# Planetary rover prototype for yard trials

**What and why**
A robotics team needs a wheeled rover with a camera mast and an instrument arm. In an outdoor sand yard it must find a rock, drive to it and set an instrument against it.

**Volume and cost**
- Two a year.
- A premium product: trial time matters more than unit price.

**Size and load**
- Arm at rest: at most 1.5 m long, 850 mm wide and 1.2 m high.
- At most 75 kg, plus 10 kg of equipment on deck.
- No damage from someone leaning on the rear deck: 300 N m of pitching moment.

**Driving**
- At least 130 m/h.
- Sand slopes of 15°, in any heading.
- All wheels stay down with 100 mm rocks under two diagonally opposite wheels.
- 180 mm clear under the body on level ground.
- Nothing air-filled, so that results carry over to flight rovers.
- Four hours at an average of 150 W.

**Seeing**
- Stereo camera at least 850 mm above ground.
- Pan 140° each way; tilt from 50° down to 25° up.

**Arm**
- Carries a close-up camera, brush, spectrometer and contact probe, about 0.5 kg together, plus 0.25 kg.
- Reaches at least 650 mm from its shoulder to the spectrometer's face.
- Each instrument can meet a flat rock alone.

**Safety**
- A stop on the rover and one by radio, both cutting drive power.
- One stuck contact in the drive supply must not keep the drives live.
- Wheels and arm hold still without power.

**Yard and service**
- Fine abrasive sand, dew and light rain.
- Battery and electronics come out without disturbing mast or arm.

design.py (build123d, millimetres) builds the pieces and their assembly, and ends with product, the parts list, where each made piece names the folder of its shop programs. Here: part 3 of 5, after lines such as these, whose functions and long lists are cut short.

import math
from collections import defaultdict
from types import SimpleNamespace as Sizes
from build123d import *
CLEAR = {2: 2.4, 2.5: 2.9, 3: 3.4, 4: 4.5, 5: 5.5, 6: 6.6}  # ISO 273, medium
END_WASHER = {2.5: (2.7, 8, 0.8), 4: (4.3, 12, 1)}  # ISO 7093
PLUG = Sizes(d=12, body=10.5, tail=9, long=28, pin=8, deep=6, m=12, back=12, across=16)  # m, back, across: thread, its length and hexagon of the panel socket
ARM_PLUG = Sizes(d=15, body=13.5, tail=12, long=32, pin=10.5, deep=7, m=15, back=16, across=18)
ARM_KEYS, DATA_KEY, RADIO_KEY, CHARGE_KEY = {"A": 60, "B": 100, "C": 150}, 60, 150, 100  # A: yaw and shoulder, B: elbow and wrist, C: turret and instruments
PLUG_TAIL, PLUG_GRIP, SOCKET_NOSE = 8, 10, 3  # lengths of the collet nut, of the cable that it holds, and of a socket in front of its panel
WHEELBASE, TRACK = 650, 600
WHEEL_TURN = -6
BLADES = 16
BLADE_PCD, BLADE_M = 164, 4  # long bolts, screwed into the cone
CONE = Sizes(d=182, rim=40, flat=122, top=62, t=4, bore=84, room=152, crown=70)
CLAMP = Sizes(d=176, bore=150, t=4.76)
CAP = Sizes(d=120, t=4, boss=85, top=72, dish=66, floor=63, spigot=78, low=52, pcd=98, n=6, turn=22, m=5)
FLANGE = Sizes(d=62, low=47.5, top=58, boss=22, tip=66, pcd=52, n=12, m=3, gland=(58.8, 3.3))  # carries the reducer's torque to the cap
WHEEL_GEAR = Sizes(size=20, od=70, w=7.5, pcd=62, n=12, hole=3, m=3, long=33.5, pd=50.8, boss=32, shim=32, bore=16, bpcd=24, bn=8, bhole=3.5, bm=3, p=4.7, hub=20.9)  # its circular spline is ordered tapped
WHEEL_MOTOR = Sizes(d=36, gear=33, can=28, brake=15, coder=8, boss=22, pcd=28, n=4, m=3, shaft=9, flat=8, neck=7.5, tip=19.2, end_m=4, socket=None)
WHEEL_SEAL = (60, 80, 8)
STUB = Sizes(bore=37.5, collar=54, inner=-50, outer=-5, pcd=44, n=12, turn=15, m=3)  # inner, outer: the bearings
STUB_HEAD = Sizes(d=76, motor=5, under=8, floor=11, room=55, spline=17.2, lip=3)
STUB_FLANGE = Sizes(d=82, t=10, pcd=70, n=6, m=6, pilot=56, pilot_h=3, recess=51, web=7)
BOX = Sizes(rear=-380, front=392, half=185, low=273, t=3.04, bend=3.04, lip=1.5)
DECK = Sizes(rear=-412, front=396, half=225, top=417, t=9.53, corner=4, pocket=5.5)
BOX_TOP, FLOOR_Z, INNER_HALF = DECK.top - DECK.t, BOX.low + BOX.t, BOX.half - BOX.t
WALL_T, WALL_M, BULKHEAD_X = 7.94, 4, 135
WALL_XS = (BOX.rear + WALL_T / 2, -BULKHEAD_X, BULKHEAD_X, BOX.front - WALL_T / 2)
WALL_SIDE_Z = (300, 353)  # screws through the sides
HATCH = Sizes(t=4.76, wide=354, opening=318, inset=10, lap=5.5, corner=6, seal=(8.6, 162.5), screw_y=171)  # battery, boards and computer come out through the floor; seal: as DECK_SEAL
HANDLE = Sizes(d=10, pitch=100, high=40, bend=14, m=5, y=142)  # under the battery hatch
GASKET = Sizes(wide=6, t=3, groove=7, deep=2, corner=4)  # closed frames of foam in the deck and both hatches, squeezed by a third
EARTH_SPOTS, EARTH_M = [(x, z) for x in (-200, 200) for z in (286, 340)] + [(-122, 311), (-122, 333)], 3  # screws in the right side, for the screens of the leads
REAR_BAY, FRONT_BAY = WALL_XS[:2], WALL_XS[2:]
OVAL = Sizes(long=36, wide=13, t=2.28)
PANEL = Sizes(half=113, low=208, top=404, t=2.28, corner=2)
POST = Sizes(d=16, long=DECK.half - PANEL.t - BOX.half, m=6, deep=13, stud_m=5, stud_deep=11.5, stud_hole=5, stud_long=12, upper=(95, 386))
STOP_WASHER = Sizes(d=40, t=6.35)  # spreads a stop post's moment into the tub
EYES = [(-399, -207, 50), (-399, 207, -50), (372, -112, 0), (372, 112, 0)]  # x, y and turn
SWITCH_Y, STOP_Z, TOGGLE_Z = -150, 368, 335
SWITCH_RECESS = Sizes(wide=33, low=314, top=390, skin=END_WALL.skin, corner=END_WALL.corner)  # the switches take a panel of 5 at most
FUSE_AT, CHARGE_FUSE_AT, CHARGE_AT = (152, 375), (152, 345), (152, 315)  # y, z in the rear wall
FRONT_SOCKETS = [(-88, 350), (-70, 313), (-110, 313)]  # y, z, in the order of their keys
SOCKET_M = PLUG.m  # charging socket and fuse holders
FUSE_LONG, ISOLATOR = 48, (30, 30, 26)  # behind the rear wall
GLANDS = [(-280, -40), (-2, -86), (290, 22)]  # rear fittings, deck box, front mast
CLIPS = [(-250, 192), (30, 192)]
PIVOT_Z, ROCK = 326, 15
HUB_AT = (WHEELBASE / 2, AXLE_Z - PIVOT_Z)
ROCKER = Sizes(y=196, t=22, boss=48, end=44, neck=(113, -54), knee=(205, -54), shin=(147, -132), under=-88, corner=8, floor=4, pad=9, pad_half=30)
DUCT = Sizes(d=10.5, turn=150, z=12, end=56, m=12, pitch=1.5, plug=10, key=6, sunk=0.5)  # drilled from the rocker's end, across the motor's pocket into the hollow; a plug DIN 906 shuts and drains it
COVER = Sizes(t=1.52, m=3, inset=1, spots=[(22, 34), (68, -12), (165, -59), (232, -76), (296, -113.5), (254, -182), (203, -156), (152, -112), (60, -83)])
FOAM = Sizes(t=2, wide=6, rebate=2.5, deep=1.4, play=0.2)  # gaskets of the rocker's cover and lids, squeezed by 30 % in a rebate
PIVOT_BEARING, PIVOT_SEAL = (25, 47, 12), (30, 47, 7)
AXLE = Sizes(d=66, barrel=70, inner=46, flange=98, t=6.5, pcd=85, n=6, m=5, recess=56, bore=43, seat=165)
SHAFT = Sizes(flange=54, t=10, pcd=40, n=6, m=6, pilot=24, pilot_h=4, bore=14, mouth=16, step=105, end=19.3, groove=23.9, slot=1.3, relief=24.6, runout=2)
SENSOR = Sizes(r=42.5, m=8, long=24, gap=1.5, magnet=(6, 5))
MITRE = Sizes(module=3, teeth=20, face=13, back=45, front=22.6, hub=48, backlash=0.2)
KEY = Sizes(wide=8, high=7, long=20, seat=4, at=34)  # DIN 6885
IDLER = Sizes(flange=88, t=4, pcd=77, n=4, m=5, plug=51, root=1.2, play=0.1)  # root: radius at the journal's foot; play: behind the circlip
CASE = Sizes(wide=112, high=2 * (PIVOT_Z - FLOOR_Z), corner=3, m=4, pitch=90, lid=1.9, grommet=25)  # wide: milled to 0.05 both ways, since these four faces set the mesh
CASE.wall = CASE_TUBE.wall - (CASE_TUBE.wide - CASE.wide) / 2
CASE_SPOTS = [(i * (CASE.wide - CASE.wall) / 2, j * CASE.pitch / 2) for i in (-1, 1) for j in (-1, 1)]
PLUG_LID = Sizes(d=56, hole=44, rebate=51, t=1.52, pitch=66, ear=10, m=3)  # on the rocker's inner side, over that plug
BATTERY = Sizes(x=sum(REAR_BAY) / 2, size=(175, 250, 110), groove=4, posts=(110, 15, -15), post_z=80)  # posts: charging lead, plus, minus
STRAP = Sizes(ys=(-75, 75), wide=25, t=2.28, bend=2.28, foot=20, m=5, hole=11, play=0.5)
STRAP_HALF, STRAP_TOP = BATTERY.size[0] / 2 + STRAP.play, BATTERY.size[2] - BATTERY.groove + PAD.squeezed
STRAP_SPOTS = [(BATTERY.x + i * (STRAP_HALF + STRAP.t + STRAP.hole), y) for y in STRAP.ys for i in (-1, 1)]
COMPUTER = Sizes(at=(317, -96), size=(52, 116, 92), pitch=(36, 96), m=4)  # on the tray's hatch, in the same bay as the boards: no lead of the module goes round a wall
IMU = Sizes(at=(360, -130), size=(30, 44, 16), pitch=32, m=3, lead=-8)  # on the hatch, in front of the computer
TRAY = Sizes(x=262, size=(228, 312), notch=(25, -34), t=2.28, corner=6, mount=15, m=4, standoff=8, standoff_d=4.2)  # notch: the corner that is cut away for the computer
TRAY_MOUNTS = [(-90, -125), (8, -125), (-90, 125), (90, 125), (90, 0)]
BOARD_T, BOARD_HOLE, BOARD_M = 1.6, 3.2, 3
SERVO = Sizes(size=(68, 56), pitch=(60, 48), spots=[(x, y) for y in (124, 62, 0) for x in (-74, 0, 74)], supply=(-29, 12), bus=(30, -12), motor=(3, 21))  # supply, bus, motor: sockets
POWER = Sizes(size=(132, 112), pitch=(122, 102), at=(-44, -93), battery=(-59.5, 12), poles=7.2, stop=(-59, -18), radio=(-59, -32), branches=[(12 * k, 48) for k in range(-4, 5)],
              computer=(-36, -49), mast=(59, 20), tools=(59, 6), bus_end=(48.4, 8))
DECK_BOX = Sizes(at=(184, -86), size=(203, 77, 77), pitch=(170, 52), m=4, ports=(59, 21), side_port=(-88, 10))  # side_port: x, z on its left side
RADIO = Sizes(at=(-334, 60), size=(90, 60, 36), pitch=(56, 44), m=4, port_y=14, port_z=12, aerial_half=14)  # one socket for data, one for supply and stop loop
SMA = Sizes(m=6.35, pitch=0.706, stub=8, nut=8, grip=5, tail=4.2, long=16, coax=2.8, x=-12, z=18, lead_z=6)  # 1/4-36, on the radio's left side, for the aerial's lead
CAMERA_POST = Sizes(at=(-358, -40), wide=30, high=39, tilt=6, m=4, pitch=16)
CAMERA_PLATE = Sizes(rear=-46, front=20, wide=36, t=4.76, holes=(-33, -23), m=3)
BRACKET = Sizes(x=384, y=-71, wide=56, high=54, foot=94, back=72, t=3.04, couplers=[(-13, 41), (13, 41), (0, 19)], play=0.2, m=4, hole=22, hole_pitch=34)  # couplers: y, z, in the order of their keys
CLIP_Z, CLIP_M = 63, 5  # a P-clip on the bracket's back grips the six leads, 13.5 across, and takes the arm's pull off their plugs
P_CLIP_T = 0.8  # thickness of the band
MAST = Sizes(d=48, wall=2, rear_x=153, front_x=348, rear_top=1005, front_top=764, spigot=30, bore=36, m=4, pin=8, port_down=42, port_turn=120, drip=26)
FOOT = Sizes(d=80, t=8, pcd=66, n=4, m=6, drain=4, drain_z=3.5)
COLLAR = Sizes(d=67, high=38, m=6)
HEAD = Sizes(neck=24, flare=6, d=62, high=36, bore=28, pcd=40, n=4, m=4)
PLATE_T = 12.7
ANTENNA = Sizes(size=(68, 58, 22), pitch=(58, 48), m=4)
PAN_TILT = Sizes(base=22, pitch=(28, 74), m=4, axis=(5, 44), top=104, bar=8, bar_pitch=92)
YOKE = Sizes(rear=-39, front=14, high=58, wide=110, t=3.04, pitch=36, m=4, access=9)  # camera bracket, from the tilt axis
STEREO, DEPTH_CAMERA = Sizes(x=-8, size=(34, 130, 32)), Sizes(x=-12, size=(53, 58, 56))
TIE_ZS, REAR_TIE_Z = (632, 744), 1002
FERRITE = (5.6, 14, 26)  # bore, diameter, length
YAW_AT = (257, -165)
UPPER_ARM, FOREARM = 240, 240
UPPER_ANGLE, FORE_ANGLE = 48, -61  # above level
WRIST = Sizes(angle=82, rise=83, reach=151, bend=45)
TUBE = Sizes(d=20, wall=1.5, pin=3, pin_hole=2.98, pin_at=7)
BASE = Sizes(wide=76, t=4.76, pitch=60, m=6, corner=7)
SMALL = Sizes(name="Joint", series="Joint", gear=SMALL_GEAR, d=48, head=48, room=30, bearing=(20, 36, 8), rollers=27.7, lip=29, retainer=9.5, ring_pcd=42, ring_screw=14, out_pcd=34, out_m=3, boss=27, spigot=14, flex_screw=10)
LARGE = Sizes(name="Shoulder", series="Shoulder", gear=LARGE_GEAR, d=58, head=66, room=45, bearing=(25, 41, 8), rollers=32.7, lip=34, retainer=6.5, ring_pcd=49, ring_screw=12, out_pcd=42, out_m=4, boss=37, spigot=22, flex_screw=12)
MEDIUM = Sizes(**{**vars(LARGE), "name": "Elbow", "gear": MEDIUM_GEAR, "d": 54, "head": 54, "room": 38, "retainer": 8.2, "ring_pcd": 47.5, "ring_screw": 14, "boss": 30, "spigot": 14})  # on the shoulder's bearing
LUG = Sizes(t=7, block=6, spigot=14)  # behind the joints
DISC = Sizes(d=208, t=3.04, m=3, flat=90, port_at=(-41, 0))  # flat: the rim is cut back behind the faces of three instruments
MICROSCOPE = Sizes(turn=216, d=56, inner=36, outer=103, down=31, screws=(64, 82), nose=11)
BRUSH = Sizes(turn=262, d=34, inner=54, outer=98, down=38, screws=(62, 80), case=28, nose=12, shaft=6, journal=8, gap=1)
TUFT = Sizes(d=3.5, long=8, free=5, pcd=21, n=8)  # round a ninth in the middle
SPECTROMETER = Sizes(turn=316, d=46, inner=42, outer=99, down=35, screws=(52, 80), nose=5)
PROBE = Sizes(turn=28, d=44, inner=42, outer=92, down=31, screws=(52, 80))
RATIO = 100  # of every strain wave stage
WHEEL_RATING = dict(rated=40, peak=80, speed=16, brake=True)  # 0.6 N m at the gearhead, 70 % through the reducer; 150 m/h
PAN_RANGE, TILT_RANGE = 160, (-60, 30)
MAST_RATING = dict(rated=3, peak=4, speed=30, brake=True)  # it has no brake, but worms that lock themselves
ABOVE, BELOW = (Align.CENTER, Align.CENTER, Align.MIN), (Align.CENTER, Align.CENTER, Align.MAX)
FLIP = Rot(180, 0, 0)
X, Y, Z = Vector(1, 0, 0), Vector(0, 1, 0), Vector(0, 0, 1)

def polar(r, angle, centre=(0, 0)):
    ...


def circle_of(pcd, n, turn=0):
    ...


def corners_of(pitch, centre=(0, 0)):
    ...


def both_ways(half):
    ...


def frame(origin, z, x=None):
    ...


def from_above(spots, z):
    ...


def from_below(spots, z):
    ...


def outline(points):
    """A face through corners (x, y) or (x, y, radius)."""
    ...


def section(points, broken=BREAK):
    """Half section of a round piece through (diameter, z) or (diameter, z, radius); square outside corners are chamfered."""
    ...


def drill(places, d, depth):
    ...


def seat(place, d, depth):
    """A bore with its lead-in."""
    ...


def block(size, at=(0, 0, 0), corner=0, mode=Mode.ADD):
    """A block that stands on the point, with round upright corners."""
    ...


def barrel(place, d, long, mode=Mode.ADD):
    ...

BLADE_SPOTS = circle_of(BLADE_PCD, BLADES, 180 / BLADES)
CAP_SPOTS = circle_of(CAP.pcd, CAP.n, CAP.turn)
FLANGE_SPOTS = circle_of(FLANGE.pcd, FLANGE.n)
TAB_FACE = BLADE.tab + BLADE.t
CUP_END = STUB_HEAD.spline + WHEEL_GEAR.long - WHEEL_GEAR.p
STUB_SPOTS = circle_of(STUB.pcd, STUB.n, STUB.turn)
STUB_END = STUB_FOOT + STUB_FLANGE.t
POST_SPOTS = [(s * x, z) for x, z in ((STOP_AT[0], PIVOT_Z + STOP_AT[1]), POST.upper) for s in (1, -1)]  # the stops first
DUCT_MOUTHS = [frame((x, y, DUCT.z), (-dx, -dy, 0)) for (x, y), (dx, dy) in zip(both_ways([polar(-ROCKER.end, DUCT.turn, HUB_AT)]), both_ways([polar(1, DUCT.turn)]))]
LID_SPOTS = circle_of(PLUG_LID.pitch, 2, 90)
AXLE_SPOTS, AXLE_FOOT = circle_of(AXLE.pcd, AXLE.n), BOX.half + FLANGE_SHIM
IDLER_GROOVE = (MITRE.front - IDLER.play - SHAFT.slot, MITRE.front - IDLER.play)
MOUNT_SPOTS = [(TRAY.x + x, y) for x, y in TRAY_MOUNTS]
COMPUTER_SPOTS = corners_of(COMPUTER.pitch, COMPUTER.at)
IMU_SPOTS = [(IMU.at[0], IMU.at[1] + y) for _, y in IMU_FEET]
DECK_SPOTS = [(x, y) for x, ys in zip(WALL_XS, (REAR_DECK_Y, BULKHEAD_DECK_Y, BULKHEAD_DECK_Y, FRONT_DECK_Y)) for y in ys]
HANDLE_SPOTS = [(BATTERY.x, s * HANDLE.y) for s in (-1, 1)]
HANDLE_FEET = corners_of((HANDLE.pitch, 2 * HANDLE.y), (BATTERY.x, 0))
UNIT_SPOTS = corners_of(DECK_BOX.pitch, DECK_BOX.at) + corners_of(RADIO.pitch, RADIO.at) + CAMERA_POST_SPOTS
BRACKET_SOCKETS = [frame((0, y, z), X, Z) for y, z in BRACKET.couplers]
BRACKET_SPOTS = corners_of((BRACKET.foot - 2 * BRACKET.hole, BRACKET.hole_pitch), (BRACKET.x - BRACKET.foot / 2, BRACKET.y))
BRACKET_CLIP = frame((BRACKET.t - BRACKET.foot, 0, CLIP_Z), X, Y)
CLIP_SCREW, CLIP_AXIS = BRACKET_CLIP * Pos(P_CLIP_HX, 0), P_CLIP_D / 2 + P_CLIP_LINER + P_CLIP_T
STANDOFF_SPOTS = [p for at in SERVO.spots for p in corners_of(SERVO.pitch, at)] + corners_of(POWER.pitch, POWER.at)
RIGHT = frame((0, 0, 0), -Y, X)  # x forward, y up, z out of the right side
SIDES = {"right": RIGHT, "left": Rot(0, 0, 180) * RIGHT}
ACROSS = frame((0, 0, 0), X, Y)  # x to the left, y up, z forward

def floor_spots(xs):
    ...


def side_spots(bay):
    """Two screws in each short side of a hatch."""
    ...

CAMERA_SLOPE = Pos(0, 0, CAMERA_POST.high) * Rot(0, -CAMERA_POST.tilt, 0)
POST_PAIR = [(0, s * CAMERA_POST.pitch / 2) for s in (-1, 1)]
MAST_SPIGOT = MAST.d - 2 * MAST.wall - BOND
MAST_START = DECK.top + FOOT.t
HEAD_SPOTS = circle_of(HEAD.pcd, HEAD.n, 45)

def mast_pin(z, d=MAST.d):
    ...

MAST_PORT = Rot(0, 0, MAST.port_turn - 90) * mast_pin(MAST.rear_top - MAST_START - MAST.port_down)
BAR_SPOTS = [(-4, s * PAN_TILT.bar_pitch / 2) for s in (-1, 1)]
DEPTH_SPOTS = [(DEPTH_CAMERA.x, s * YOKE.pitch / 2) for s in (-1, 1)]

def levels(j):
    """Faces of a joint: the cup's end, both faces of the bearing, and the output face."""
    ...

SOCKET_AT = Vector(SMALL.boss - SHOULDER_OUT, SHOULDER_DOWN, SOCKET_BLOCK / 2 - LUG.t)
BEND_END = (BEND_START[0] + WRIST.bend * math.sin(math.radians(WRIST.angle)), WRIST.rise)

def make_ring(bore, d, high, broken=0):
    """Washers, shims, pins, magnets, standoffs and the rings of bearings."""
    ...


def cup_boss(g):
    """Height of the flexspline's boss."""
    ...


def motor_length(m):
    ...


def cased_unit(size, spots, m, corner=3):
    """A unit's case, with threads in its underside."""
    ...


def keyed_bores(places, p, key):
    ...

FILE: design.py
def make_fuse_holder():
    with BuildPart() as holder:
        revolve(section([(0, -FUSE_LONG), (11, -FUSE_LONG), (11, -10), (SOCKET_M, -10), (SOCKET_M, 0), (17, 0), (17, 3), (13, 3), (13, 10), (0, 10)]), Axis.Z)
    return holder.part


def make_stop_body():
    with BuildPart() as body:
        revolve(section([(0, -13), (22, -13), (22, 0), (29.5, 0), (29.5, 11), (18.3, 11), (18.3, 5), (0, 5)]), Axis.Z)
    return body.part


def make_stop_head():
    with BuildPart() as head:
        revolve(section([(0, 10), (18.2, 10), (18.2, 16), (30, 16, 1.5), (30, 37, 5), (0, 37)], 0), Axis.Z)
    return head.part


def make_stop_nut():
    return make_ring(22, 29, 6, 0.5)


def make_stop_contacts():
    with BuildPart() as contacts:
        block((29.5, 29.5, 6), (0, 0, -19), 2)
        with Locations((-5, 0, -19), (5, 0, -19)):
            Box(9.7, 34, 28, align=BELOW)
    return contacts.part


def make_toggle_switch():
    with BuildPart() as switch:
        Box(*ISOLATOR, align=BELOW)
        barrel(Pos(), 12, 12)
        with Locations((0, 0, 12)):
            Cone(2, 3, 17.5, align=ABOVE)
        with Locations(*[(x, y, -ISOLATOR[2]) for x, y in corners_of((10.5, 9.5))]):
            Box(6.3, 0.8, 8, align=BELOW)
    return switch.part


DECK_BOX_PORTS = [frame((-DECK_BOX.size[0] / 2, 0, z), -X, Z) for z in DECK_BOX.ports] + [frame((DECK_BOX.side_port[0], DECK_BOX.size[1] / 2, DECK_BOX.side_port[1]), Y, Z)]


def make_deck_box():
    b = DECK_BOX
    with BuildPart() as box:
        cased_unit(b.size, corners_of(b.pitch), b.m, 2)
        keyed_bores(DECK_BOX_PORTS, PLUG, DATA_KEY)
    return box.part


RADIO_PORT, RADIO_INLET = (frame((RADIO.size[0] / 2, s * RADIO.port_y, RADIO.port_z), X, Z) for s in (1, -1))
AERIAL_PORT = frame((SMA.x, RADIO.size[1] / 2, SMA.z), Y)


def make_radio():
    with BuildPart() as radio:
        cased_unit(RADIO.size, corners_of(RADIO.pitch), RADIO.m)
        keyed_bores([RADIO_PORT], PLUG, DATA_KEY)
        keyed_bores([RADIO_INLET], PLUG, RADIO_KEY)
        barrel(AERIAL_PORT, SMA.m, SMA.stub)
    return radio.part


def make_aerial_plug():
    s = SMA
    with BuildPart() as plug:
        extrude(outline(circle_of(s.nut / math.cos(math.pi / 6), 6)), s.nut)
        barrel(Pos(), s.tail, s.long)
        drill([FLIP], s.m, s.grip)
        drill([Pos(0, 0, s.long)], s.coax, s.grip)
    return plug.part


def make_radio_aerial():
    with BuildPart() as aerial:
        extrude(Pos(0, 0, RADIO.size[2]) * (Plane.XZ * outline([(-22, 0), (38, 0), (36, 7, 4), (18, 19, 8), (-22, 15, 5)])), RADIO.aerial_half, both=True)
        drill([frame((SMA.x, RADIO.aerial_half, RADIO.size[2] + SMA.lead_z), Y)], SMA.coax, SMA.grip)
    return aerial.part


LENS_AT, LENS_M = frame((-38, 0, 14), -X, Z), 12  # S-mount, M12 x 0.5


def make_rear_camera():
    """Stands on z = 0 and looks along -x."""
    with BuildPart() as camera:
        block((56, 28, 28), (-10, 0, 0), 2)
        drill(from_below([(x, 0) for x in CAMERA_PLATE.holes], 0), CAMERA_PLATE.m, 7)
        drill([LENS_AT], LENS_M, 6)
    return camera.part


def make_rear_lens():
    with BuildPart() as lens:
        revolve(section([(0, -5), (LENS_M, -5), (LENS_M, 0), (22, 0), (22, 8), (27, 10), (27, 24), (22, 24), (18, 21), (0, 22)]), Axis.Z)
        barrel(frame((12, 0, 18), X), 2.5, 17)  # the focus ring's lock screw
        barrel(frame((29, 0, 18), X), 8, 6)
    return lens.part


def make_cable_clip():
    with BuildPart() as clip:
        barrel(frame((-6, 18, 10), X), 20, 12)
        block((12, 24, 2), (0, 6, 0))
        barrel(frame((-6, 18, 10), X), 15, 12, Mode.SUBTRACT)
        drill([Pos(0, 0, 2)], CLEAR[BRACKET.m], 2)
    return clip.part


def make_cable_tie(d, size):
    """Round a tube and the cables behind it."""
    out = -(d + size.bundle) / 2
    lean = math.degrees(math.acos((size.bundle - d) / 2 / -out))
    with BuildPart() as tie:
        for more, mode in ((size.t, Mode.ADD), (0, Mode.SUBTRACT)):
            tube, bundle = d / 2 + more, size.bundle / 2 + more
            with BuildSketch():
                Circle(tube)
                with Locations((out, 0)):
                    Circle(bundle)
                Polygon(polar(tube, lean), polar(bundle, lean, (out, 0)), polar(bundle, -lean, (out, 0)), polar(tube, -lean), align=None)
            extrude(amount=size.wide, mode=mode)
        block(size.head, (0, (d + size.head[1] + size.t) / 2, (size.wide - size.head[2]) / 2), 1)
    return tie.part


def make_antenna():
    with BuildPart() as antenna:
        cased_unit(ANTENNA.size, corners_of(ANTENNA.pitch), ANTENNA.m)
        chamfer(antenna.edges().group_by(Axis.Z)[-1], 2)
    return antenna.part


def make_pan_base():
    p = PAN_TILT
    with BuildPart() as base:
        block((64, 86, p.base), (-10, 0, 0), 5)
        barrel(frame((-42, 0, 13), -X), 14, 22)  # socket and plug
        drill(from_below(corners_of(p.pitch), 0), p.m, 10)
        drill([Pos(0, 0, p.base)], 30.1, 16)
    return base.part


def make_pan_body():
    p = PAN_TILT
    with BuildPart() as body:
        extrude(Plane.XZ * outline([(-45, p.base + 0.1, 2), (22, p.base + 0.1, 2), (22, 62, 15), (-45, 66, 3)]), 28, both=True)
        barrel(Pos(0, 0, 6.1), 30, p.base)
        barrel(frame((-45, 0, 52), -X), 10, 11)
        barrel(frame((p.axis[0], -28, p.axis[1]), Y), 12.1, 56, Mode.SUBTRACT)
    return body.part


def make_tilt_yoke():
    """The tilt axis is y."""
    p = PAN_TILT
    top = p.top - p.axis[1]
    with BuildPart() as yoke:
        for s in (-1, 1):
            extrude(Plane.XZ.offset(s * 31.1) * outline([(-17, -17, 16), (17, -17, 16), (15, top - 20, 20), (9, top), (-13, top), (-17, top - 24, 20)]), 3, both=True)
        barrel(frame((0, -29, 0), Y), 12, 58)
        block((22, p.bar_pitch + 14, p.bar), (-2, 0, top - p.bar))
        drill(from_above(BAR_SPOTS, top), CLEAR[YOKE.m], p.bar)
    return yoke.part


def make_stereo_camera():
    s = STEREO
    with BuildPart() as camera:
        extrude(Plane.XZ * outline([(s.x + i * s.size[0] / 2, k * s.size[2], 3) for i, k in ((-1, 0), (1, 0), (1, 1), (-1, 1))]), s.size[1] / 2, both=True)
        drill(from_below(BAR_SPOTS, 0), YOKE.m, 7)
        for y in (-50, 50):
            seat(frame((s.x + s.size[0] / 2, y, s.size[2] / 2), X), 18, 3)
    return camera.part


def make_depth_camera():
    c = DEPTH_CAMERA
    with BuildPart() as camera:
        block((c.size[0] - 10, *c.size[1:]), (c.x + 5, 0, 0), 1.5)
        drill(from_below(DEPTH_SPOTS, 0), YOKE.m, 7)
        seat(frame((c.x + c.size[0] / 2, 0, c.size[2] / 2), X), 44, 1.5)
        seat(frame((c.x + c.size[0] / 2 - 1.5, 0, c.size[2] / 2), X), 16, 3)
    return camera.part


def make_depth_camera_back():
    c = DEPTH_CAMERA
    with BuildPart() as back:
        block((10, *c.size[1:]), (c.x - c.size[0] / 2 + 5, 0, 0), 1.5)
        for z in (20, 36):
            barrel(frame((c.x - c.size[0] / 2, 0, z), -X), 9, 14)
    return back.part


def instrument(i, profile):
    """Hangs from z = 0 on its foot and looks along x; profile: diameters by the radius from the turret's axis."""
    revolve(frame((0, 0, -i.down), X) * section(profile), Axis((0, 0, -i.down), X))
    block((i.screws[1] - i.screws[0] + 10, 12, i.down), (sum(i.screws) / 2, 0, -i.down), 3)
    drill(from_above([(r, 0) for r in i.screws], 0), DISC.m, 7)


def make_microscope():
    i = MICROSCOPE
    with BuildPart() as unit:
        instrument(i, [(0, i.inner), (38, i.inner), (38, 56), (i.d - 4, 58), (i.d - 4, i.outer - i.nose), (i.d - 10, i.outer - i.nose), (i.d - 10, i.outer - 3), (22, i.outer - 6), (18, i.outer - 8), (0, i.outer - 6)])
    return unit.part


def make_lens_ring():
    return make_ring(MICROSCOPE.d - 9.8, MICROSCOPE.d, MICROSCOPE.nose, 1)


BRUSH_AT = frame((BRUSH.outer - BRUSH.nose, 0, -BRUSH.down), X, Y)  # the front of its case
TUFT_SPOTS, TUFT_ROOT = circle_of(TUFT.pcd, TUFT.n) + [(0, 0)], BRUSH.nose - TUFT.long


def make_brush():
    i = BRUSH
    with BuildPart() as unit:
        instrument(i, [(0, i.inner), (i.case, i.inner), (i.case, i.outer - i.nose), (0, i.outer - i.nose)])
        drill([BRUSH_AT], i.shaft + 0.1, i.journal + 0.1)
    return unit.part


def make_brush_head():
    i, face = BRUSH, BRUSH.nose - TUFT.free
    with BuildPart() as head:
        revolve(section([(0, -i.journal), (i.shaft, -i.journal), (i.shaft, i.gap), (i.d, i.gap), (i.d, face), (0, face)]), Axis.Z)
        drill(from_above(TUFT_SPOTS, face), TUFT.d, face - TUFT_ROOT)
    return head.part


def make_spectrometer():
    i = SPECTROMETER
    with BuildPart() as unit:
        instrument(i, [(0, i.inner), (i.d - 6, i.inner), (i.d, i.inner + 6), (i.d, i.outer - i.nose), (0, i.outer - i.nose)])
    return unit.part


def make_spectrometer_face():
    with BuildPart() as face:
        revolve(section([(0, 0), (SPECTROMETER.d, 0), (SPECTROMETER.d, SPECTROMETER.nose), (0, SPECTROMETER.nose)]), Axis.Z)
        block((36, 16, 2), (0, 0, 3), 2, Mode.SUBTRACT)
    return face.part


def make_spectrometer_window():
    with BuildPart() as window:
        block((36, 16, 1.8), (0, 0, 3), 2)
    return window.part


def make_probe():
    i = PROBE
    with BuildPart() as unit:
        instrument(i, [(0, i.inner), (i.d, i.inner), (i.d, i.outer), (0, i.outer)])
        for y, z in circle_of(34, 3, 90):  # contact fingers
            barrel(frame((i.outer, y, z - i.down), X), 6, 22)
    return unit.part


# ================================================================ layout: where each copy stands, and the order it goes in
PLACES, BODIES, SCREWS = defaultdict(list), defaultdict(list, chassis=[]), {}
ORDER, JOINS, JOINTS, COUPLES, DRIVES, STOPS, TYRES = [], [], [], [], [], [], []
SCREW_KINDS = {"Cap screw": "ISO4762", "Sunk screw": "ISO10642", "Button screw": "ISO7380", "Set screw": "ISO4026", "Drive screw": "ISO4762", "Sunk drive screw": "ISO10642"}
CAP_SCREW, SUNK_SCREW, BUTTON_SCREW, SET_SCREW, DRIVE_SCREW, SUNK_DRIVE_SCREW = SCREW_KINDS
SCREW_CLASS = {DRIVE_SCREW: " 12.9", SUNK_DRIVE_SCREW: " 10.9"}  # these carry torque by friction; the rest are stainless A2
# All screws are set with threadlocker; the joins name it only on the motors' shafts and the rocker sensors


def listed(vector):
    return [round(v, 4) + 0.0 for v in vector]


def point(at, p=(0, 0, 0)):
    return (at * Pos(*p)).position


def pointing(at, way=Z):
    return point(at, way) - at.position


def up(z):
    return Pos(0, 0, z)


def copies(piece, shape):
    return [at * shape for at in PLACES[piece]]


def join(a, b, how):
    JOINS.append([a, b, how])


def hinge(name, on, moves, at, axis, **more):
    JOINTS.append({"name": name, "type": "hinge", "on": on, "moves": moves, "at": listed(at.position), "axis": listed(axis), **more})


class Bench:
    """A sub-assembly in a frame of its own, built aside step by step."""

    def __init__(self, name, at=Pos(), body="chassis"):
        self.name, self.at, self.body, self.steps = name, at, body, []

    def place(self, piece, at=Pos(), body=None):
        PLACES[piece].append(self.at * at)
        BODIES[body or self.body].append(f"{piece}-{len(PLACES[piece])}")
        return BODIES[body or self.body][-1]

    def step(self, names, way, travel):
        self.steps.append({"put": names, "from": listed(pointing(self.at, way)), "travel": travel})
        return names

    def put(self, piece, at=Pos(), way=Z, travel=60, body=None):
        return self.step([self.place(piece, at, body)], way, travel)[0]

    def put_all(self, piece, places, way=Z, travel=60, body=None):
        return self.step([self.place(piece, at, body) for at in places], way, travel)

    def put_unit(self, at, *pieces):
        return self.step([self.place(piece, at) for piece in pieces], Z, 60)

    def screws(self, kind, m, long, places, body=None, travel=None):
        piece = f"{kind} M{m}x{long}"
        SCREWS[piece] = f"{SCREW_KINDS[kind]} M{m}x{long}" + SCREW_CLASS.get(kind, "")
        return self.put_all(piece, places, pointing(places[0]), travel or long + 2, body)

    def bearing(self, piece, at, way, inner, outer, pressed_in=None, travel=60):
        rings = self.step([self.place(f"{piece} inner ring", at, inner), self.place(f"{piece} outer ring", at, outer)], way, travel)
        if pressed_in:
            join(rings[1], pressed_in, "press")

    def take(self, other, way, travel):
        ORDER.append({"group": other.name, "steps": other.steps})
        self.step(["@" + other.name], way, travel)


def line_holes(bench, copy, places):
    for at in places:
        join(bench.put("Cable bush", at, pointing(at), 6), copy, "press")


def plug_in(bench, piece, at, socket, travel=20, body=None):
    plug = bench.put(piece, at, pointing(at), travel, body)
    join(plug, socket, "press")  # a push-pull latch
    return plug


def tie_on(bench, piece, pipe, at):
    tie = bench.place(piece, at)
    bench.steps.append({"put": [tie], "in_place": "tied"})
    join(tie, pipe, "tie")


def fit_motor(bench, piece, motor, at, rotor, screw_face, screw_long, travel=40):
    """The gear motor and its screws; returns the case and the shaft."""
    unit = bench.step([bench.place(piece, at), bench.place(f"{piece} shaft", at, rotor)], pointing(at), travel)
    bench.screws(SUNK_SCREW, motor.m, screw_long, [at * p for p in from_below(circle_of(motor.pcd, motor.n), -screw_face)])
    return unit


def fit_wave_generator(bench, size, motor, at, rotor, shaft):
    """It slides on to the end of the shaft's flat, which carries the torque; a thread-locked end screw holds it there."""
    way, t = -pointing(at), END_WASHER[motor.end_m][2]
    plug = bench.put(f"{size} wave generator", at, way, 25, rotor)
    bench.put(f"Large washer M{motor.end_m}", at * FLIP, way, 20, rotor)
    join(*bench.screws(CAP_SCREW, motor.end_m, 8, [at * up(-t) * FLIP], rotor), shaft, "glue")
    return plug


def reducer(name, housed_on, rotor, at, axis, ratio, plug, cup, unit, **ratings):
    hinge(rotor, housed_on, rotor, at, axis)
    COUPLES.append({"follows": rotor, "drive": name, "ratio": ratio, "between": [plug, cup], "unit": True})
    DRIVES.append({"joint": name, "by": unit, **ratings})

# ---------------------------------------------------------------- wheels
def build_wheel(name, at, rocker):
    """A wheel on its stub axle, with the drive inside; returns it and its motor."""
    g, rotor, turned = WHEEL_GEAR, f"{name} motor", Rot(0, 0, WHEEL_TURN)
    gear = up(STUB_HEAD.spline + g.w) * FLIP

    spindle = Bench(f"{name} spindle", at, rocker)
    spindle.put("Stub axle")
    unit = fit_motor(spindle, "Wheel motor", WHEEL_MOTOR, up(STUB_HEAD.motor) * FLIP, rotor, STUB_HEAD.floor - STUB_HEAD.motor, 12, 100)
    plug = fit_wave_generator(spindle, "Wheel", WHEEL_MOTOR, gear, rotor, unit[1])

    drive = Bench(f"{name} drive", at, name)  # both splines mesh first; the wave generator goes in last, with the teeth in sight
    drive.put("Drive flange", turned)
    drive.put("Wheel friction shim", turned * up(CUP_END), -Z)
    cup = drive.put("Wheel flexspline", turned * gear, -Z)
    drive.screws(DRIVE_SCREW, g.bm, 12, [turned * p for p in from_below(circle_of(g.bpcd, g.bn), CUP_END - cup_boss(g))])
    drive.put("Wheel circular spline", gear, -Z, body=rocker)
    drive.take(spindle, -Z, 60)
    drive.screws(DRIVE_SCREW, g.m, 16, from_below(circle_of(g.pcd, g.n), STUB_HEAD.under), rocker)

    foot = Bench(f"{name} foot", at, rocker)
    join(foot.put("Stub flange"), foot.put("Seal sleeve", up(STUB_END)), "glue")

    tyre = Bench(f"{name} tyre", at * turned, name)
    tyre.put("Wheel rim")
    laps, blades = ([tyre.put(piece, Rot(0, 0, (k + 0.5) * 360 / BLADES), Vector(*BLADE_SPOTS[k]).normalized(), 120) for k in range(first, BLADES, 2)]
                    for piece, first in (("Lap blade", 1), ("Blade", 0)))
    for k, blade in enumerate(blades):
        for lap in (laps[k - 1], laps[k]):
            join(blade, lap, "weld")  # four resistance spot welds in each lap
    tyre.put("Wheel cone")
    tyre.put("Clamp ring", up(-TAB_FACE - CLAMP.t), -Z)
    tyre.screws(CAP_SCREW, BLADE_M, 50, from_below(BLADE_SPOTS, -TAB_FACE - CLAMP.t))

    cap = Bench(f"{name} cap", at * turned, name)
    cap.put("Hub cap")
    cap.put("Cap O-ring", up(CAP.low + 4), -Z)

    wheel = Bench(f"{name} unit", at * turned, name)
    hub = wheel.put("Wheel hub")
    wheel.bearing("Wheel bearing", up(STUB.inner), -Z, rocker, name, hub)
    wheel.put("Bearing spacer", travel=110, body=rocker)
    wheel.bearing("Wheel bearing", up(STUB.outer), Z, rocker, name, hub, 80)
    join(wheel.put("Wheel seal", up(STUB.inner - 3 - WHEEL_SEAL[2]), -Z), hub, "press")
    wheel.take(drive, Z, 140)
    wheel.take(foot, -Z, 40)
    wheel.screws(DRIVE_SCREW, STUB.m, 14, [turned.inverse() * p for p in from_below(STUB_SPOTS, STUB_END - STUB_FLANGE.web)], rocker)
    wheel.take(tyre, Z, 130)
    wheel.put("Flange O-ring", up(FLANGE.top - FLANGE.gland[1] / 2))
    wheel.take(cap, Z, 60)
    wheel.screws(DRIVE_SCREW, FLANGE.m, 12, from_above(FLANGE_SPOTS, CAP.floor))
    wheel.screws(SUNK_SCREW, CAP.m, 16, from_above(CAP_SPOTS, CONE.top + CAP.t))

    hinge(name, rocker, name, at, Y)
    reducer(name, rocker, rotor, at, Y, -RATIO, plug, cup, unit, **WHEEL_RATING)
    TYRES.append([name, *blades, *laps])
    return wheel, unit[0]


# ---------------------------------------------------------------- rockers and differential
def build_pivot(name, at):
    """Axle tube, shaft and side gear: a cartridge that goes in from outside."""
    pivot = Bench(f"{name} pivot", at, name)
    tube = pivot.put("Axle tube", body="chassis")
    pivot.put("Flange shim", up(BOX.half), -Z, 150, "chassis")
    pivot.bearing("Pivot bearing", up(AXLE.seat), Z, name, "chassis", tube)
    join(pivot.put("Pivot seal", up(BOX.half) * FLIP, body="chassis"), tube, "press")
    pivot.bearing("Pivot bearing", up(AXLE.inner), -Z, name, "chassis", tube)
    join(pivot.put("Rocker shaft", travel=190), pivot.put("Shaft bush", up(ROCKER.y + SHAFT.pilot_h), travel=15), "press")
    pivot.put("Gear shim", up(MITRE.back), -Z)
    pivot.put("Key", frame((0, PIVOT_BEARING[0] / 2 - KEY.seat, KEY.at), Y, Z), Y, 30)
    gear = pivot.put("Side gear", way=-Z)
    pivot.put("Circlip", up(MITRE.front - 1.2), -Z, 20)
    join(pivot.put("Angle sensor", Pos(0, SENSOR.r, ROCKER.y - SENSOR.gap - SENSOR.long), travel=30, body="chassis"), tube, "glue")
    return pivot, gear


def build_idler(name, at):
    idler = Bench(f"{name} unit", at)
    gear = idler.put("Idler gear", Rot(0, 0, 180 / MITRE.teeth), body=name)
    join(idler.put("Idler bush", up(MITRE.back), body=name), gear, "press")
    idler.put("Idler stub")
    idler.put("Circlip", up(IDLER_GROOVE[0]), -Z, 20)
    hinge(name, "chassis", name, at, X)
    return idler, gear


MOTOR_BACK = TRACK / 2 - ROCKER.y + STUB_HEAD.motor - motor_length(WHEEL_MOTOR)  # from the rocker's inner face


def gasketed(name, sheet, gasket, at, body):
    """A cover with its gasket stuck on."""
    cover = Bench(name, at, body)
    join(cover.put(sheet), cover.put(gasket, up(-FOAM.t), -Z, 20), "glue")
    return cover


def build_rocker(rover, side, name):
    """Goes on its shaft, is closed over its cables, and takes its two wheels; each is plugged in from behind, under a lid."""
    at = SIDES[side] * Pos(0, PIVOT_Z, ROCKER.y)
    beam, out = Bench(f"{name} beam", at, name), pointing(at)
    rocker = beam.put("Rocker")
    join(beam.put("Magnet", Pos(0, SENSOR.r, 0), -Z), rocker, "glue")
    for mouth in DUCT_MOUTHS:
        beam.put("Drain plug", mouth * up(-DUCT.sunk), pointing(mouth), 15)
    rover.take(beam, out, 60)
    rover.screws(CAP_SCREW, SHAFT.m, 16, [at * p for p in from_above(circle_of(SHAFT.pcd, SHAFT.n), ROCKER.pad)], name)
    rover.take(gasketed(f"{name} cover", "Rocker cover", "Cover gasket", at * up(ROCKER.t), name), out, 60)
    rover.screws(BUTTON_SCREW, COVER.m, 8, [at * p for p in from_above(both_ways(COVER.spots), ROCKER.t + COVER.t)], name)
    for spot, duct in zip(both_ways([HUB_AT]), both_ways([polar(1, DUCT.turn)])):
        axle = at * Pos(*spot)
        wheel, motor = build_wheel(f"{side} {'front' if axle.position.X > 0 else 'rear'} wheel", axle * up(TRACK / 2 - ROCKER.y), name)
        rover.take(wheel, out, 60)
        rover.screws(CAP_SCREW, STUB_FLANGE.m, 30, [axle * p for p in from_below(circle_of(STUB_FLANGE.pcd, STUB_FLANGE.n), 0)], name)
        plug_in(rover, "Wheel connector", axle * frame((0, 0, MOTOR_BACK), -Z, (*duct, 0)), motor, 40, name)
        rover.take(gasketed(f"{wheel.name} lid", "Plug lid", "Lid gasket", axle * FLIP, name), -out, 20)
        rover.screws(BUTTON_SCREW, PLUG_LID.m, 8, [axle * p for p in from_below(LID_SPOTS, -PLUG_LID.t)], name)
    return rocker


def build_side_panel(rover, side):
    at, panel = SIDES[side], Bench(f"{side} panel", SIDES[side])
    sheet = panel.put("Side panel", up(DECK.half - PANEL.t))
    for stud in panel.put_all("Clinch stud", from_below(POST_SPOTS, DECK.half)):
        join(stud, sheet, "press")  # clinched: the sheet flows into a groove under its head
    posts = panel.put_all("Post", from_above(POST_SPOTS, BOX.half), -Z)
    rover.take(panel, pointing(at), 60)
    inside = [at * p for p in from_below(POST_SPOTS, INNER_HALF)]
    rover.put_all("Stop washer", inside[:2], -pointing(at), 20)
    rover.screws(CAP_SCREW, POST.m, 20, [p * up(STOP_WASHER.t) for p in inside[:2]])
    rover.screws(CAP_SCREW, POST.m, 12, inside[2:])
    return posts


def build_running_gear(rover):
    centre = up(PIVOT_Z)
    case = Bench("differential", centre)
    case.put("Differential case")
    idlers = {}
    for name, way in (("front idler", X), ("rear idler", -X)):
        at = frame((0, 0, 0), way, Z.cross(way))
        idler, idlers[name] = build_idler(name, centre * at)
        case.take(idler, way, 60)
        case.screws(CAP_SCREW, IDLER.m, 12, [at * p for p in from_above(circle_of(IDLER.pcd, IDLER.n, 45), CASE.wide / 2 + IDLER.t)])
    rover.take(case, Z, 140)
    rover.screws(BUTTON_SCREW, CASE.m, 12, from_below(CASE_SPOTS, BOX.low))

    gears = {}
    for side, sign in (("right", 1), ("left", -1)):
        name, at = f"{side} rocker", SIDES[side] * Pos(0, PIVOT_Z)
        pivot, gears[side] = build_pivot(name, at)
        rover.take(pivot, pointing(at), 180)
        rover.screws(BUTTON_SCREW, AXLE.m, 14, [at * p for p in from_above(AXLE_SPOTS, AXLE_FOOT + AXLE.t)])
        hinge(name, "chassis", name, at * up(ROCKER.y), Y, range=[-ROCK, ROCK], holds_by="load")
        rocker, posts = build_rocker(rover, side, name), build_side_panel(rover, side)
        STOPS.extend({"joint": name, "at": s * sign * ROCK, "between": [rocker, post]} for s, post in zip((-1, 1), posts))
    COUPLES.extend([{"follows": "front idler", "drive": "right rocker", "ratio": 1, "between": [idlers["front idler"], gears["right"]]},
                    {"follows": "rear idler", "drive": "right rocker", "ratio": -1, "between": [idlers["rear idler"], gears["right"]]},
                    {"follows": "left rocker", "drive": "front idler", "ratio": -1, "between": [gears["left"], idlers["front idler"]]}])

    lid = Bench("differential lid", centre * up(CASE.high / 2))
    lid.put("Differential lid")
    lid.put("Grommet")
    rover.take(lid, Z, 60)
    rover.screws(CAP_SCREW, CASE.m, 10, [lid.at * p for p in from_above(CASE_SPOTS, CASE.lid)])


# ---------------------------------------------------------------- box and electrics
WALL_SOCKETS = [frame((BOX.front, y, z), X, Z) for y, z in FRONT_SOCKETS]


def rear_face(y, z):
    return frame((BOX.rear, y, z), -X, -Y)


def clinch(bench, m, places, sheet):
    for nut in bench.put_all(f"Clinch nut M{m}", places, pointing(places[0]), 20):
        join(nut, sheet, "press")


def build_box(rover):
    tub = rover.put("Tub")
    for side in SIDES.values():
        clinch(rover, AXLE.m, [side * Pos(0, PIVOT_Z) * p for p in from_below(AXLE_SPOTS, INNER_HALF)], tub)
    clinch(rover, EARTH_M, [RIGHT * p for p in from_below(EARTH_SPOTS, INNER_HALF)], tub)
    clinch(rover, WALL_M, from_above(side_spots(REAR_BAY) + side_spots(FRONT_BAY), FLOOR_Z), tub)
    rover.screws(BUTTON_SCREW, EARTH_M, 8, [RIGHT * p for p in from_above(EARTH_SPOTS, BOX.half)])
    rear, front = Bench("rear wall"), Bench("front wall")
    stop, toggle = rear_face(SWITCH_Y, STOP_Z), rear_face(SWITCH_Y, TOGGLE_Z)
    walls = [rear.put("Rear wall", Pos(BOX.rear, 0, 0) * ACROSS), front.put("Front wall", Pos(BOX.front, 0, 0) * Rot(0, 0, 180) * ACROSS)]
    rear.step([rear.place("Stop button body", stop), rear.place("Stop button head", stop, "stop button")], -X, 30)
    rear.put("Stop button nut", stop * up(-SWITCH_RECESS.skin) * FLIP, X)
    rear.put("Stop button contacts", stop, X)
    rear.put("Isolator switch", toggle * up(-SWITCH_RECESS.skin), X)
    rear.put("Isolator nut", toggle, -X)
    rear.put("Main fuse", rear_face(*FUSE_AT), -X)
    rear.put("Charging fuse", rear_face(*CHARGE_FUSE_AT), -X)
    plug_in(rear, "Charging cap", rear_face(*CHARGE_AT) * up(SOCKET_NOSE), rear.put("Charging socket", rear_face(*CHARGE_AT), -X))
    JOINTS.append({"name": "stop button", "type": "slide", "on": "chassis", "moves": "stop button", "at": listed(stop.position), "axis": listed(X), "range": [0, 5]})
    sockets = [front.put(f"Panel socket {key}", at, X) for key, at in zip(ARM_KEYS, WALL_SOCKETS)]
    for key, at, socket in zip(ARM_KEYS, WALL_SOCKETS, sockets):
        plug_in(front, f"Loop plug {key}", at * up(SOCKET_NOSE), socket)
    for bench in (rear, front):
        rover.take(bench, Z, 140)
    walls += rover.put_all("Bulkhead", [Pos(x - WALL_T / 2, 0, 0) * ACROSS for x in WALL_XS[1:-1]], travel=140)
    for wall in walls:
        join(wall, tub, "glue")  # bedded in polymer sealant along floor and sides, which also shuts the screws' holes
    for side in (-Y, Y):
        ends, middles = ([frame(Vector(x, 0, z) + side * BOX.half, side, X) for x in xs for z in WALL_SIDE_Z] for xs in (WALL_XS[::3], WALL_XS[1:-1]))
        rover.put_all("Oval washer", middles, side, 20)
        rover.screws(BUTTON_SCREW, WALL_M, 12, ends + [at * up(OVAL.t) for at in middles])


TRAY_AT, HATCH_Z = Pos(TRAY.x, 0, BOX.low + TRAY.mount), BOX.low - HATCH.t


def build_electrics(rover):
    pack = Bench("battery pack")
    join(pack.put("Battery hatch", up(HATCH_Z)), pack.put("Battery gasket", up(BOX.low - GASKET.deep)), "glue")
    pack.put_all("Handle", from_above(HANDLE_SPOTS, HATCH_Z), -Z)
    pack.screws(CAP_SCREW, HANDLE.m, 12, from_above(HANDLE_FEET, BOX.low))
    pack.put("Battery", Pos(BATTERY.x, 0, BOX.low))
    for k, y in enumerate(STRAP.ys):
        strap = Bench(f"strap {k + 1}", Pos(BATTERY.x, y, BOX.low))
        join(strap.put("Battery strap"), strap.put("Battery pad", up(STRAP_TOP), -Z, 120), "glue")
        pack.take(strap, Z, 120)
    pack.screws(BUTTON_SCREW, STRAP.m, 16, from_below(STRAP_SPOTS, HATCH_Z))
    pack.put_all("Lock nut", from_above(STRAP_SPOTS, BOX.low + STRAP.t), travel=20)

    tray = Bench("board tray", TRAY_AT)
    sheet = tray.put("Tray")
    for standoff in tray.put_all("Clinch standoff", from_above(STANDOFF_SPOTS, 0), -Z):
        join(standoff, sheet, "press")  # clinched
    tray.put_all("Rubber mount", from_above(TRAY_MOUNTS, -TRAY.mount), -Z)
    tray.screws(BUTTON_SCREW, TRAY.m, 6, from_above(TRAY_MOUNTS, TRAY.t))
    tray.put_all("Servo board", from_above(SERVO.spots, TRAY.standoff))
    tray.put("Power board", Pos(*POWER.at, TRAY.standoff))
    tray.screws(CAP_SCREW, BOARD_M, 6, from_above(STANDOFF_SPOTS, TRAY.standoff + BOARD_T))

    electronics = Bench("electronics")
    join(electronics.put("Tray hatch", up(HATCH_Z)), electronics.put("Tray gasket", up(BOX.low - GASKET.deep)), "glue")
    electronics.take(tray, Z, 60)
    electronics.put("Computer", Pos(*COMPUTER.at, BOX.low))
    electronics.put("Inertial unit", Pos(*IMU.at, BOX.low))
    electronics.screws(BUTTON_SCREW, TRAY.m, 8, from_below(MOUNT_SPOTS, HATCH_Z))
    electronics.screws(BUTTON_SCREW, COMPUTER.m, 12, from_below(COMPUTER_SPOTS, HATCH_Z))
    electronics.screws(BUTTON_SCREW, IMU.m, 10, from_below(IMU_SPOTS, HATCH_Z))

    for module, bay in ((pack, REAR_BAY), (electronics, FRONT_BAY)):
        rover.take(module, -Z, 130)
        rover.screws(BUTTON_SCREW, WALL_M, 16, from_below(floor_spots(bay), HATCH_Z))
        rover.screws(BUTTON_SCREW, WALL_M, 12, from_below(side_spots(bay), HATCH_Z))


# ---------------------------------------------------------------- deck
REAR_CAMERA_AT = Pos(*CAMERA_POST.at, DECK.top) * CAMERA_SLOPE * up(CAMERA_PLATE.t)
BRACKET_AT, RADIO_AT = Pos(BRACKET.x, BRACKET.y, DECK.top), Pos(*RADIO.at, DECK.top)
BOX_PORTS = [Pos(*DECK_BOX.at, DECK.top) * port for port in DECK_BOX_PORTS]
COUPLERS, AERIAL_PLUG_AT = [BRACKET_AT * socket for socket in BRACKET_SOCKETS], RADIO_AT * AERIAL_PORT * up(SMA.stub - SMA.grip)


def build_deck(rover):
    camera = Bench("rear camera", REAR_CAMERA_AT)
    camera.put("Camera post", REAR_CAMERA_AT.inverse() * Pos(*CAMERA_POST.at, DECK.top))
    camera.put("Camera plate", up(-CAMERA_PLATE.t))
    camera.screws(SUNK_SCREW, CAMERA_POST.m, 12, from_above(POST_PAIR, 0))
    camera.put("Rear camera")
    camera.put("Rear camera lens", LENS_AT, -X)
    camera.screws(CAP_SCREW, CAMERA_PLATE.m, 10, from_below([(x, 0) for x in CAMERA_PLATE.holes], -CAMERA_PLATE.t))

    deck = Bench("deck")
    join(deck.put("Deck", up(BOX_TOP)), deck.put("Deck gasket", up(BOX_TOP + GASKET.deep - GASKET.t), -Z), "glue")
    deck.take(camera, Z, 60)
    box = deck.put("Deck box", Pos(*DECK_BOX.at, DECK.top))
    radio = deck.put("Radio", RADIO_AT)
    join(radio, deck.put("Radio aerial", RADIO_AT), "glue")
    deck.screws(CAP_SCREW, DECK_BOX.m, 16, from_below(UNIT_SPOTS, BOX_TOP))
    for at in BOX_PORTS:
        plug_in(deck, "Plug", at, box)
    plug_in(deck, "Plug", RADIO_AT * RADIO_PORT, radio)
    plug_in(deck, "Radio plug", RADIO_AT * RADIO_INLET, radio)
    deck.put("Aerial plug", AERIAL_PLUG_AT, Y, 12)
    deck.put_all("Cable gland", from_above(GLANDS, DECK.top))
    deck.put("Mast gland", Pos(MAST.rear_x, 0, DECK.top))
    deck.put_all("Cable clip", from_above(CLIPS, DECK.top))
    deck.screws(BUTTON_SCREW, BRACKET.m, 10, from_above(CLIPS, DECK.top + 2))
    deck.put_all("Eye bolt", [Pos(x, y, DECK.top) * Rot(0, 0, turn) for x, y, turn in EYES])
    deck.put_all("Eye nut", from_below([eye[:2] for eye in EYES], BOX_TOP), -Z)
    rover.take(deck, Z, 60)
    rover.screws(SUNK_SCREW, WALL_M, 20, from_above(DECK_SPOTS, DECK.top))


def build_bracket(rover):
    """It goes on after the front mast, whose lock screw it hides."""
    bracket = Bench("socket bracket", BRACKET_AT)
    clinch(bracket, CLIP_M, [CLIP_SCREW * up(-BRACKET.t) * FLIP], bracket.put("Socket bracket"))
    couplers = []
    for key, at in zip(ARM_KEYS, BRACKET_SOCKETS):
        couplers.append(bracket.put(f"Panel coupler {key}", at, X, 20))
        bracket.put("Panel nut", at * up(-BRACKET.t) * FLIP, -X, 16)
    rover.take(bracket, Z, 60)
    rover.screws(BUTTON_SCREW, BRACKET.m, 10, from_above(BRACKET_SPOTS, DECK.top + BRACKET.t), travel=BRACKET.back + 20)
    rover.step([rover.place(piece, BRACKET_AT * BRACKET_CLIP) for piece in ("P-clip band", "P-clip liner")], Z, 30)
    rover.screws(BUTTON_SCREW, CLIP_M, 8, [BRACKET_AT * CLIP_SCREW * up(2 * P_CLIP_T + 0.2)])
    for key, at, coupler in list(zip(ARM_KEYS, COUPLERS, couplers))[::-1]:  # the lowest first: each lead's plug is lowered into the bracket, then pushed home
        lead = rover.place(f"Lead plug {key}", at * up(-ARM_PLUG.back) * FLIP)
        rover.steps.append({"put": [lead], "path": [listed(-X * (ARM_PLUG.deep + 2)), listed(Z * BRACKET.back)]})
        join(lead, coupler, "press")
        loop = plug_in(rover, f"Loop plug {key}", at * up(SOCKET_NOSE), coupler)
    join(rover.put("Bend relief", COUPLERS[0] * up(SOCKET_NOSE + ARM_PLUG.long - PLUG_TAIL), X, 12), loop, "press")


# ---------------------------------------------------------------- masts
FRONT_HEAD_AT = Pos(MAST.front_x, 0, MAST.front_top + COLLAR.high)
REAR_HEAD_AT = Pos(MAST.rear_x, 0, MAST.rear_top)
PAN_AT, ANTENNA_AT = (at * up(HEAD.high + PLATE_T) for at in (FRONT_HEAD_AT, REAR_HEAD_AT))
TILT_AT = PAN_AT * Pos(PAN_TILT.axis[0], 0, PAN_TILT.axis[1])
CAMERAS_AT = TILT_AT * up(PAN_TILT.top - PAN_TILT.axis[1])
PAN_LEAD = [(-62, 0, -62), (-96, 0, -22), (-96, 0, 13), (-64, 0, 13)]
DEPTH_LEAD = [(-48, -48, -50), (-50, -20, 28), (-112, 0, 56), (-112, 0, YOKE.high + 36), (-52.5, 0, YOKE.high + 36)]


def stand_mast(rover, tube, at, top, fitting, copy):
    """The foot and the top fitting are glued in the tube, and each is locked by a screw."""
    foot = rover.put("Mast foot", at * up(DECK.top))
    rover.screws(CAP_SCREW, FOOT.m, 16, [at * p for p in from_above(circle_of(FOOT.pcd, FOOT.n, 45), MAST_START)])
    pipe = rover.put(tube, at * up(MAST_START))
    rover.take(fitting, Z, 60)
    join(foot, pipe, "glue")
    join(copy, pipe, "glue")
    rover.screws(BUTTON_SCREW, MAST.m, 6, [at * mast_pin(z) for z in (MAST_START + MAST.pin, top - MAST.pin)])
    return pipe


def fit_plate(bench, at, plate, unit, pitch):
    """at: the top of the plate."""
    bench.put(plate, at * up(-PLATE_T))
    bench.screws(SUNK_SCREW, HEAD.m, 20, [at * p for p in from_above(HEAD_SPOTS, 0)])
    bench.step(unit, Z, 60)
    bench.screws(CAP_SCREW, HEAD.m, 20, [at * p for p in from_below(corners_of(pitch), -PLATE_T)])


def clip_ferrite(bench, at, a, b, body=None):
    """In the middle of a lead's straight run from a to b."""
    way = (Vector(b) - Vector(a)).normalized()
    place = at * frame((Vector(a) + Vector(b)) / 2, way) * up(-FERRITE[2] / 2)
    bench.put("Ferrite", place, pointing(place), 10, body)


def build_masts(rover):
    about = Rot(0, 0, 180)  # the rear mast's screws face left
    top = Bench("antenna head")
    fitting = top.put("Mast head", REAR_HEAD_AT * about)
    fit_plate(top, ANTENNA_AT, "Rear plate", [top.place("Antenna", ANTENNA_AT)], ANTENNA.pitch)
    pipe = stand_mast(rover, "Rear mast", Pos(MAST.rear_x, 0, 0) * about, MAST.rear_top, top, fitting)
    line_holes(rover, pipe, [Pos(MAST.rear_x, 0, MAST_START) * about * MAST_PORT])
    tie_on(rover, "Mast tie", pipe, Pos(MAST.rear_x, 0, REAR_TIE_Z) * Rot(0, 0, MAST.port_turn - 180))

    collar = Bench("collar")
    pipe = stand_mast(rover, "Front mast", Pos(MAST.front_x, 0, 0), MAST.front_top, collar, collar.put("Mast collar", Pos(MAST.front_x, 0, MAST.front_top)))
    for z in TIE_ZS:
        tie_on(rover, "Mast tie", pipe, Pos(MAST.front_x, 0, z))

    cameras = Bench("cameras", CAMERAS_AT, "camera head")
    cameras.put("Camera bracket")
    cameras.put_unit(up(YOKE.high), "Depth camera", "Depth camera back")
    cameras.screws(CAP_SCREW, YOKE.m, 8, from_below(DEPTH_SPOTS, YOKE.high - YOKE.t))

    head = Bench("mast head")
    head.put("Mast head", FRONT_HEAD_AT * Rot(0, 0, 90))
    unit = [head.place("Pan base", PAN_AT), head.place("Pan body", PAN_AT, "pan body"), head.place("Tilt yoke", TILT_AT, "camera head")]
    fit_plate(head, PAN_AT, "Front plate", unit, PAN_TILT.pitch)
    head.take(cameras, Z, 40)
    head.put("Stereo camera", CAMERAS_AT * up(YOKE.t), X, body="camera head")
    head.screws(CAP_SCREW, YOKE.m, 16, [CAMERAS_AT * p for p in from_below(BAR_SPOTS, -PAN_TILT.bar)], "camera head")
    rover.take(head, Z, 60)
    rover.screws(SET_SCREW, COLLAR.m, 10, [FRONT_HEAD_AT * mast_pin(-MAST.pin, MAST_SPIGOT + 2 * 10)])
    clip_ferrite(rover, PAN_AT, *PAN_LEAD[:2])
    clip_ferrite(rover, CAMERAS_AT, *DEPTH_LEAD[1:3], "camera head")

    hinge("mast pan", "chassis", "pan body", PAN_AT, Z, range=[-PAN_RANGE, PAN_RANGE])
    hinge("mast tilt", "pan body", "camera head", TILT_AT, -Y, range=list(TILT_RANGE))
    DRIVES.extend({"joint": joint, "by": by, **MAST_RATING} for joint, by in (("mast pan", unit[:2]), ("mast tilt", unit[1:])))


# ---------------------------------------------------------------- arm
SMALL_FACE, MEDIUM_FACE, LARGE_FACE = (levels(j)[3] for j in (SMALL, MEDIUM, LARGE))
LUG_AXIS = TUBE.d / 2 - LUG.t  # of its spigot, above the output face
BASE_AT = Pos(*YAW_AT, DECK.top)
YAW_JOINT = BASE_AT * up(BASE.t - SMALL_FACE)
SHOULDER_LUG_AT = Pos(*point(YAW_JOINT, (SMALL.boss, 0, 0))) * RIGHT * Pos(*-SOCKET_AT)
SHOULDER_JOINT = SHOULDER_LUG_AT * up(-LARGE_FACE) * Rot(0, 0, UPPER_ANGLE)
ELBOW_LUG_AT = SHOULDER_JOINT * Pos(UPPER_ARM, 0, -LUG_AXIS) * Rot(0, 0, 180)
ELBOW_JOINT = ELBOW_LUG_AT * up(-MEDIUM_FACE) * Rot(0, 0, FORE_ANGLE - UPPER_ANGLE - 180)
WRIST_JOINT = ELBOW_JOINT * Pos(FOREARM, 0, 0) * Rot(0, 0, 180)
WRIST_LUG_AT = WRIST_JOINT * up(SMALL_FACE) * Rot(0, 0, WRIST.angle - FORE_ANGLE - 180)
WRIST_TUBE_AT = WRIST_LUG_AT * up(LUG_AXIS) * Rot(0, 0, -WRIST.angle)
TURRET_JOINT = Pos(*point(WRIST_TUBE_AT, (WRIST.reach, WRIST.rise, 0))) * Rot(0, 0, 180)
DISC_AT = Pos(*point(TURRET_JOINT, (0, 0, SMALL_FACE - DISC.t)))
MID_BEND = polar(WRIST.bend, 90 + WRIST.angle / 2, (BEND_END[0], WRIST.rise - WRIST.bend))
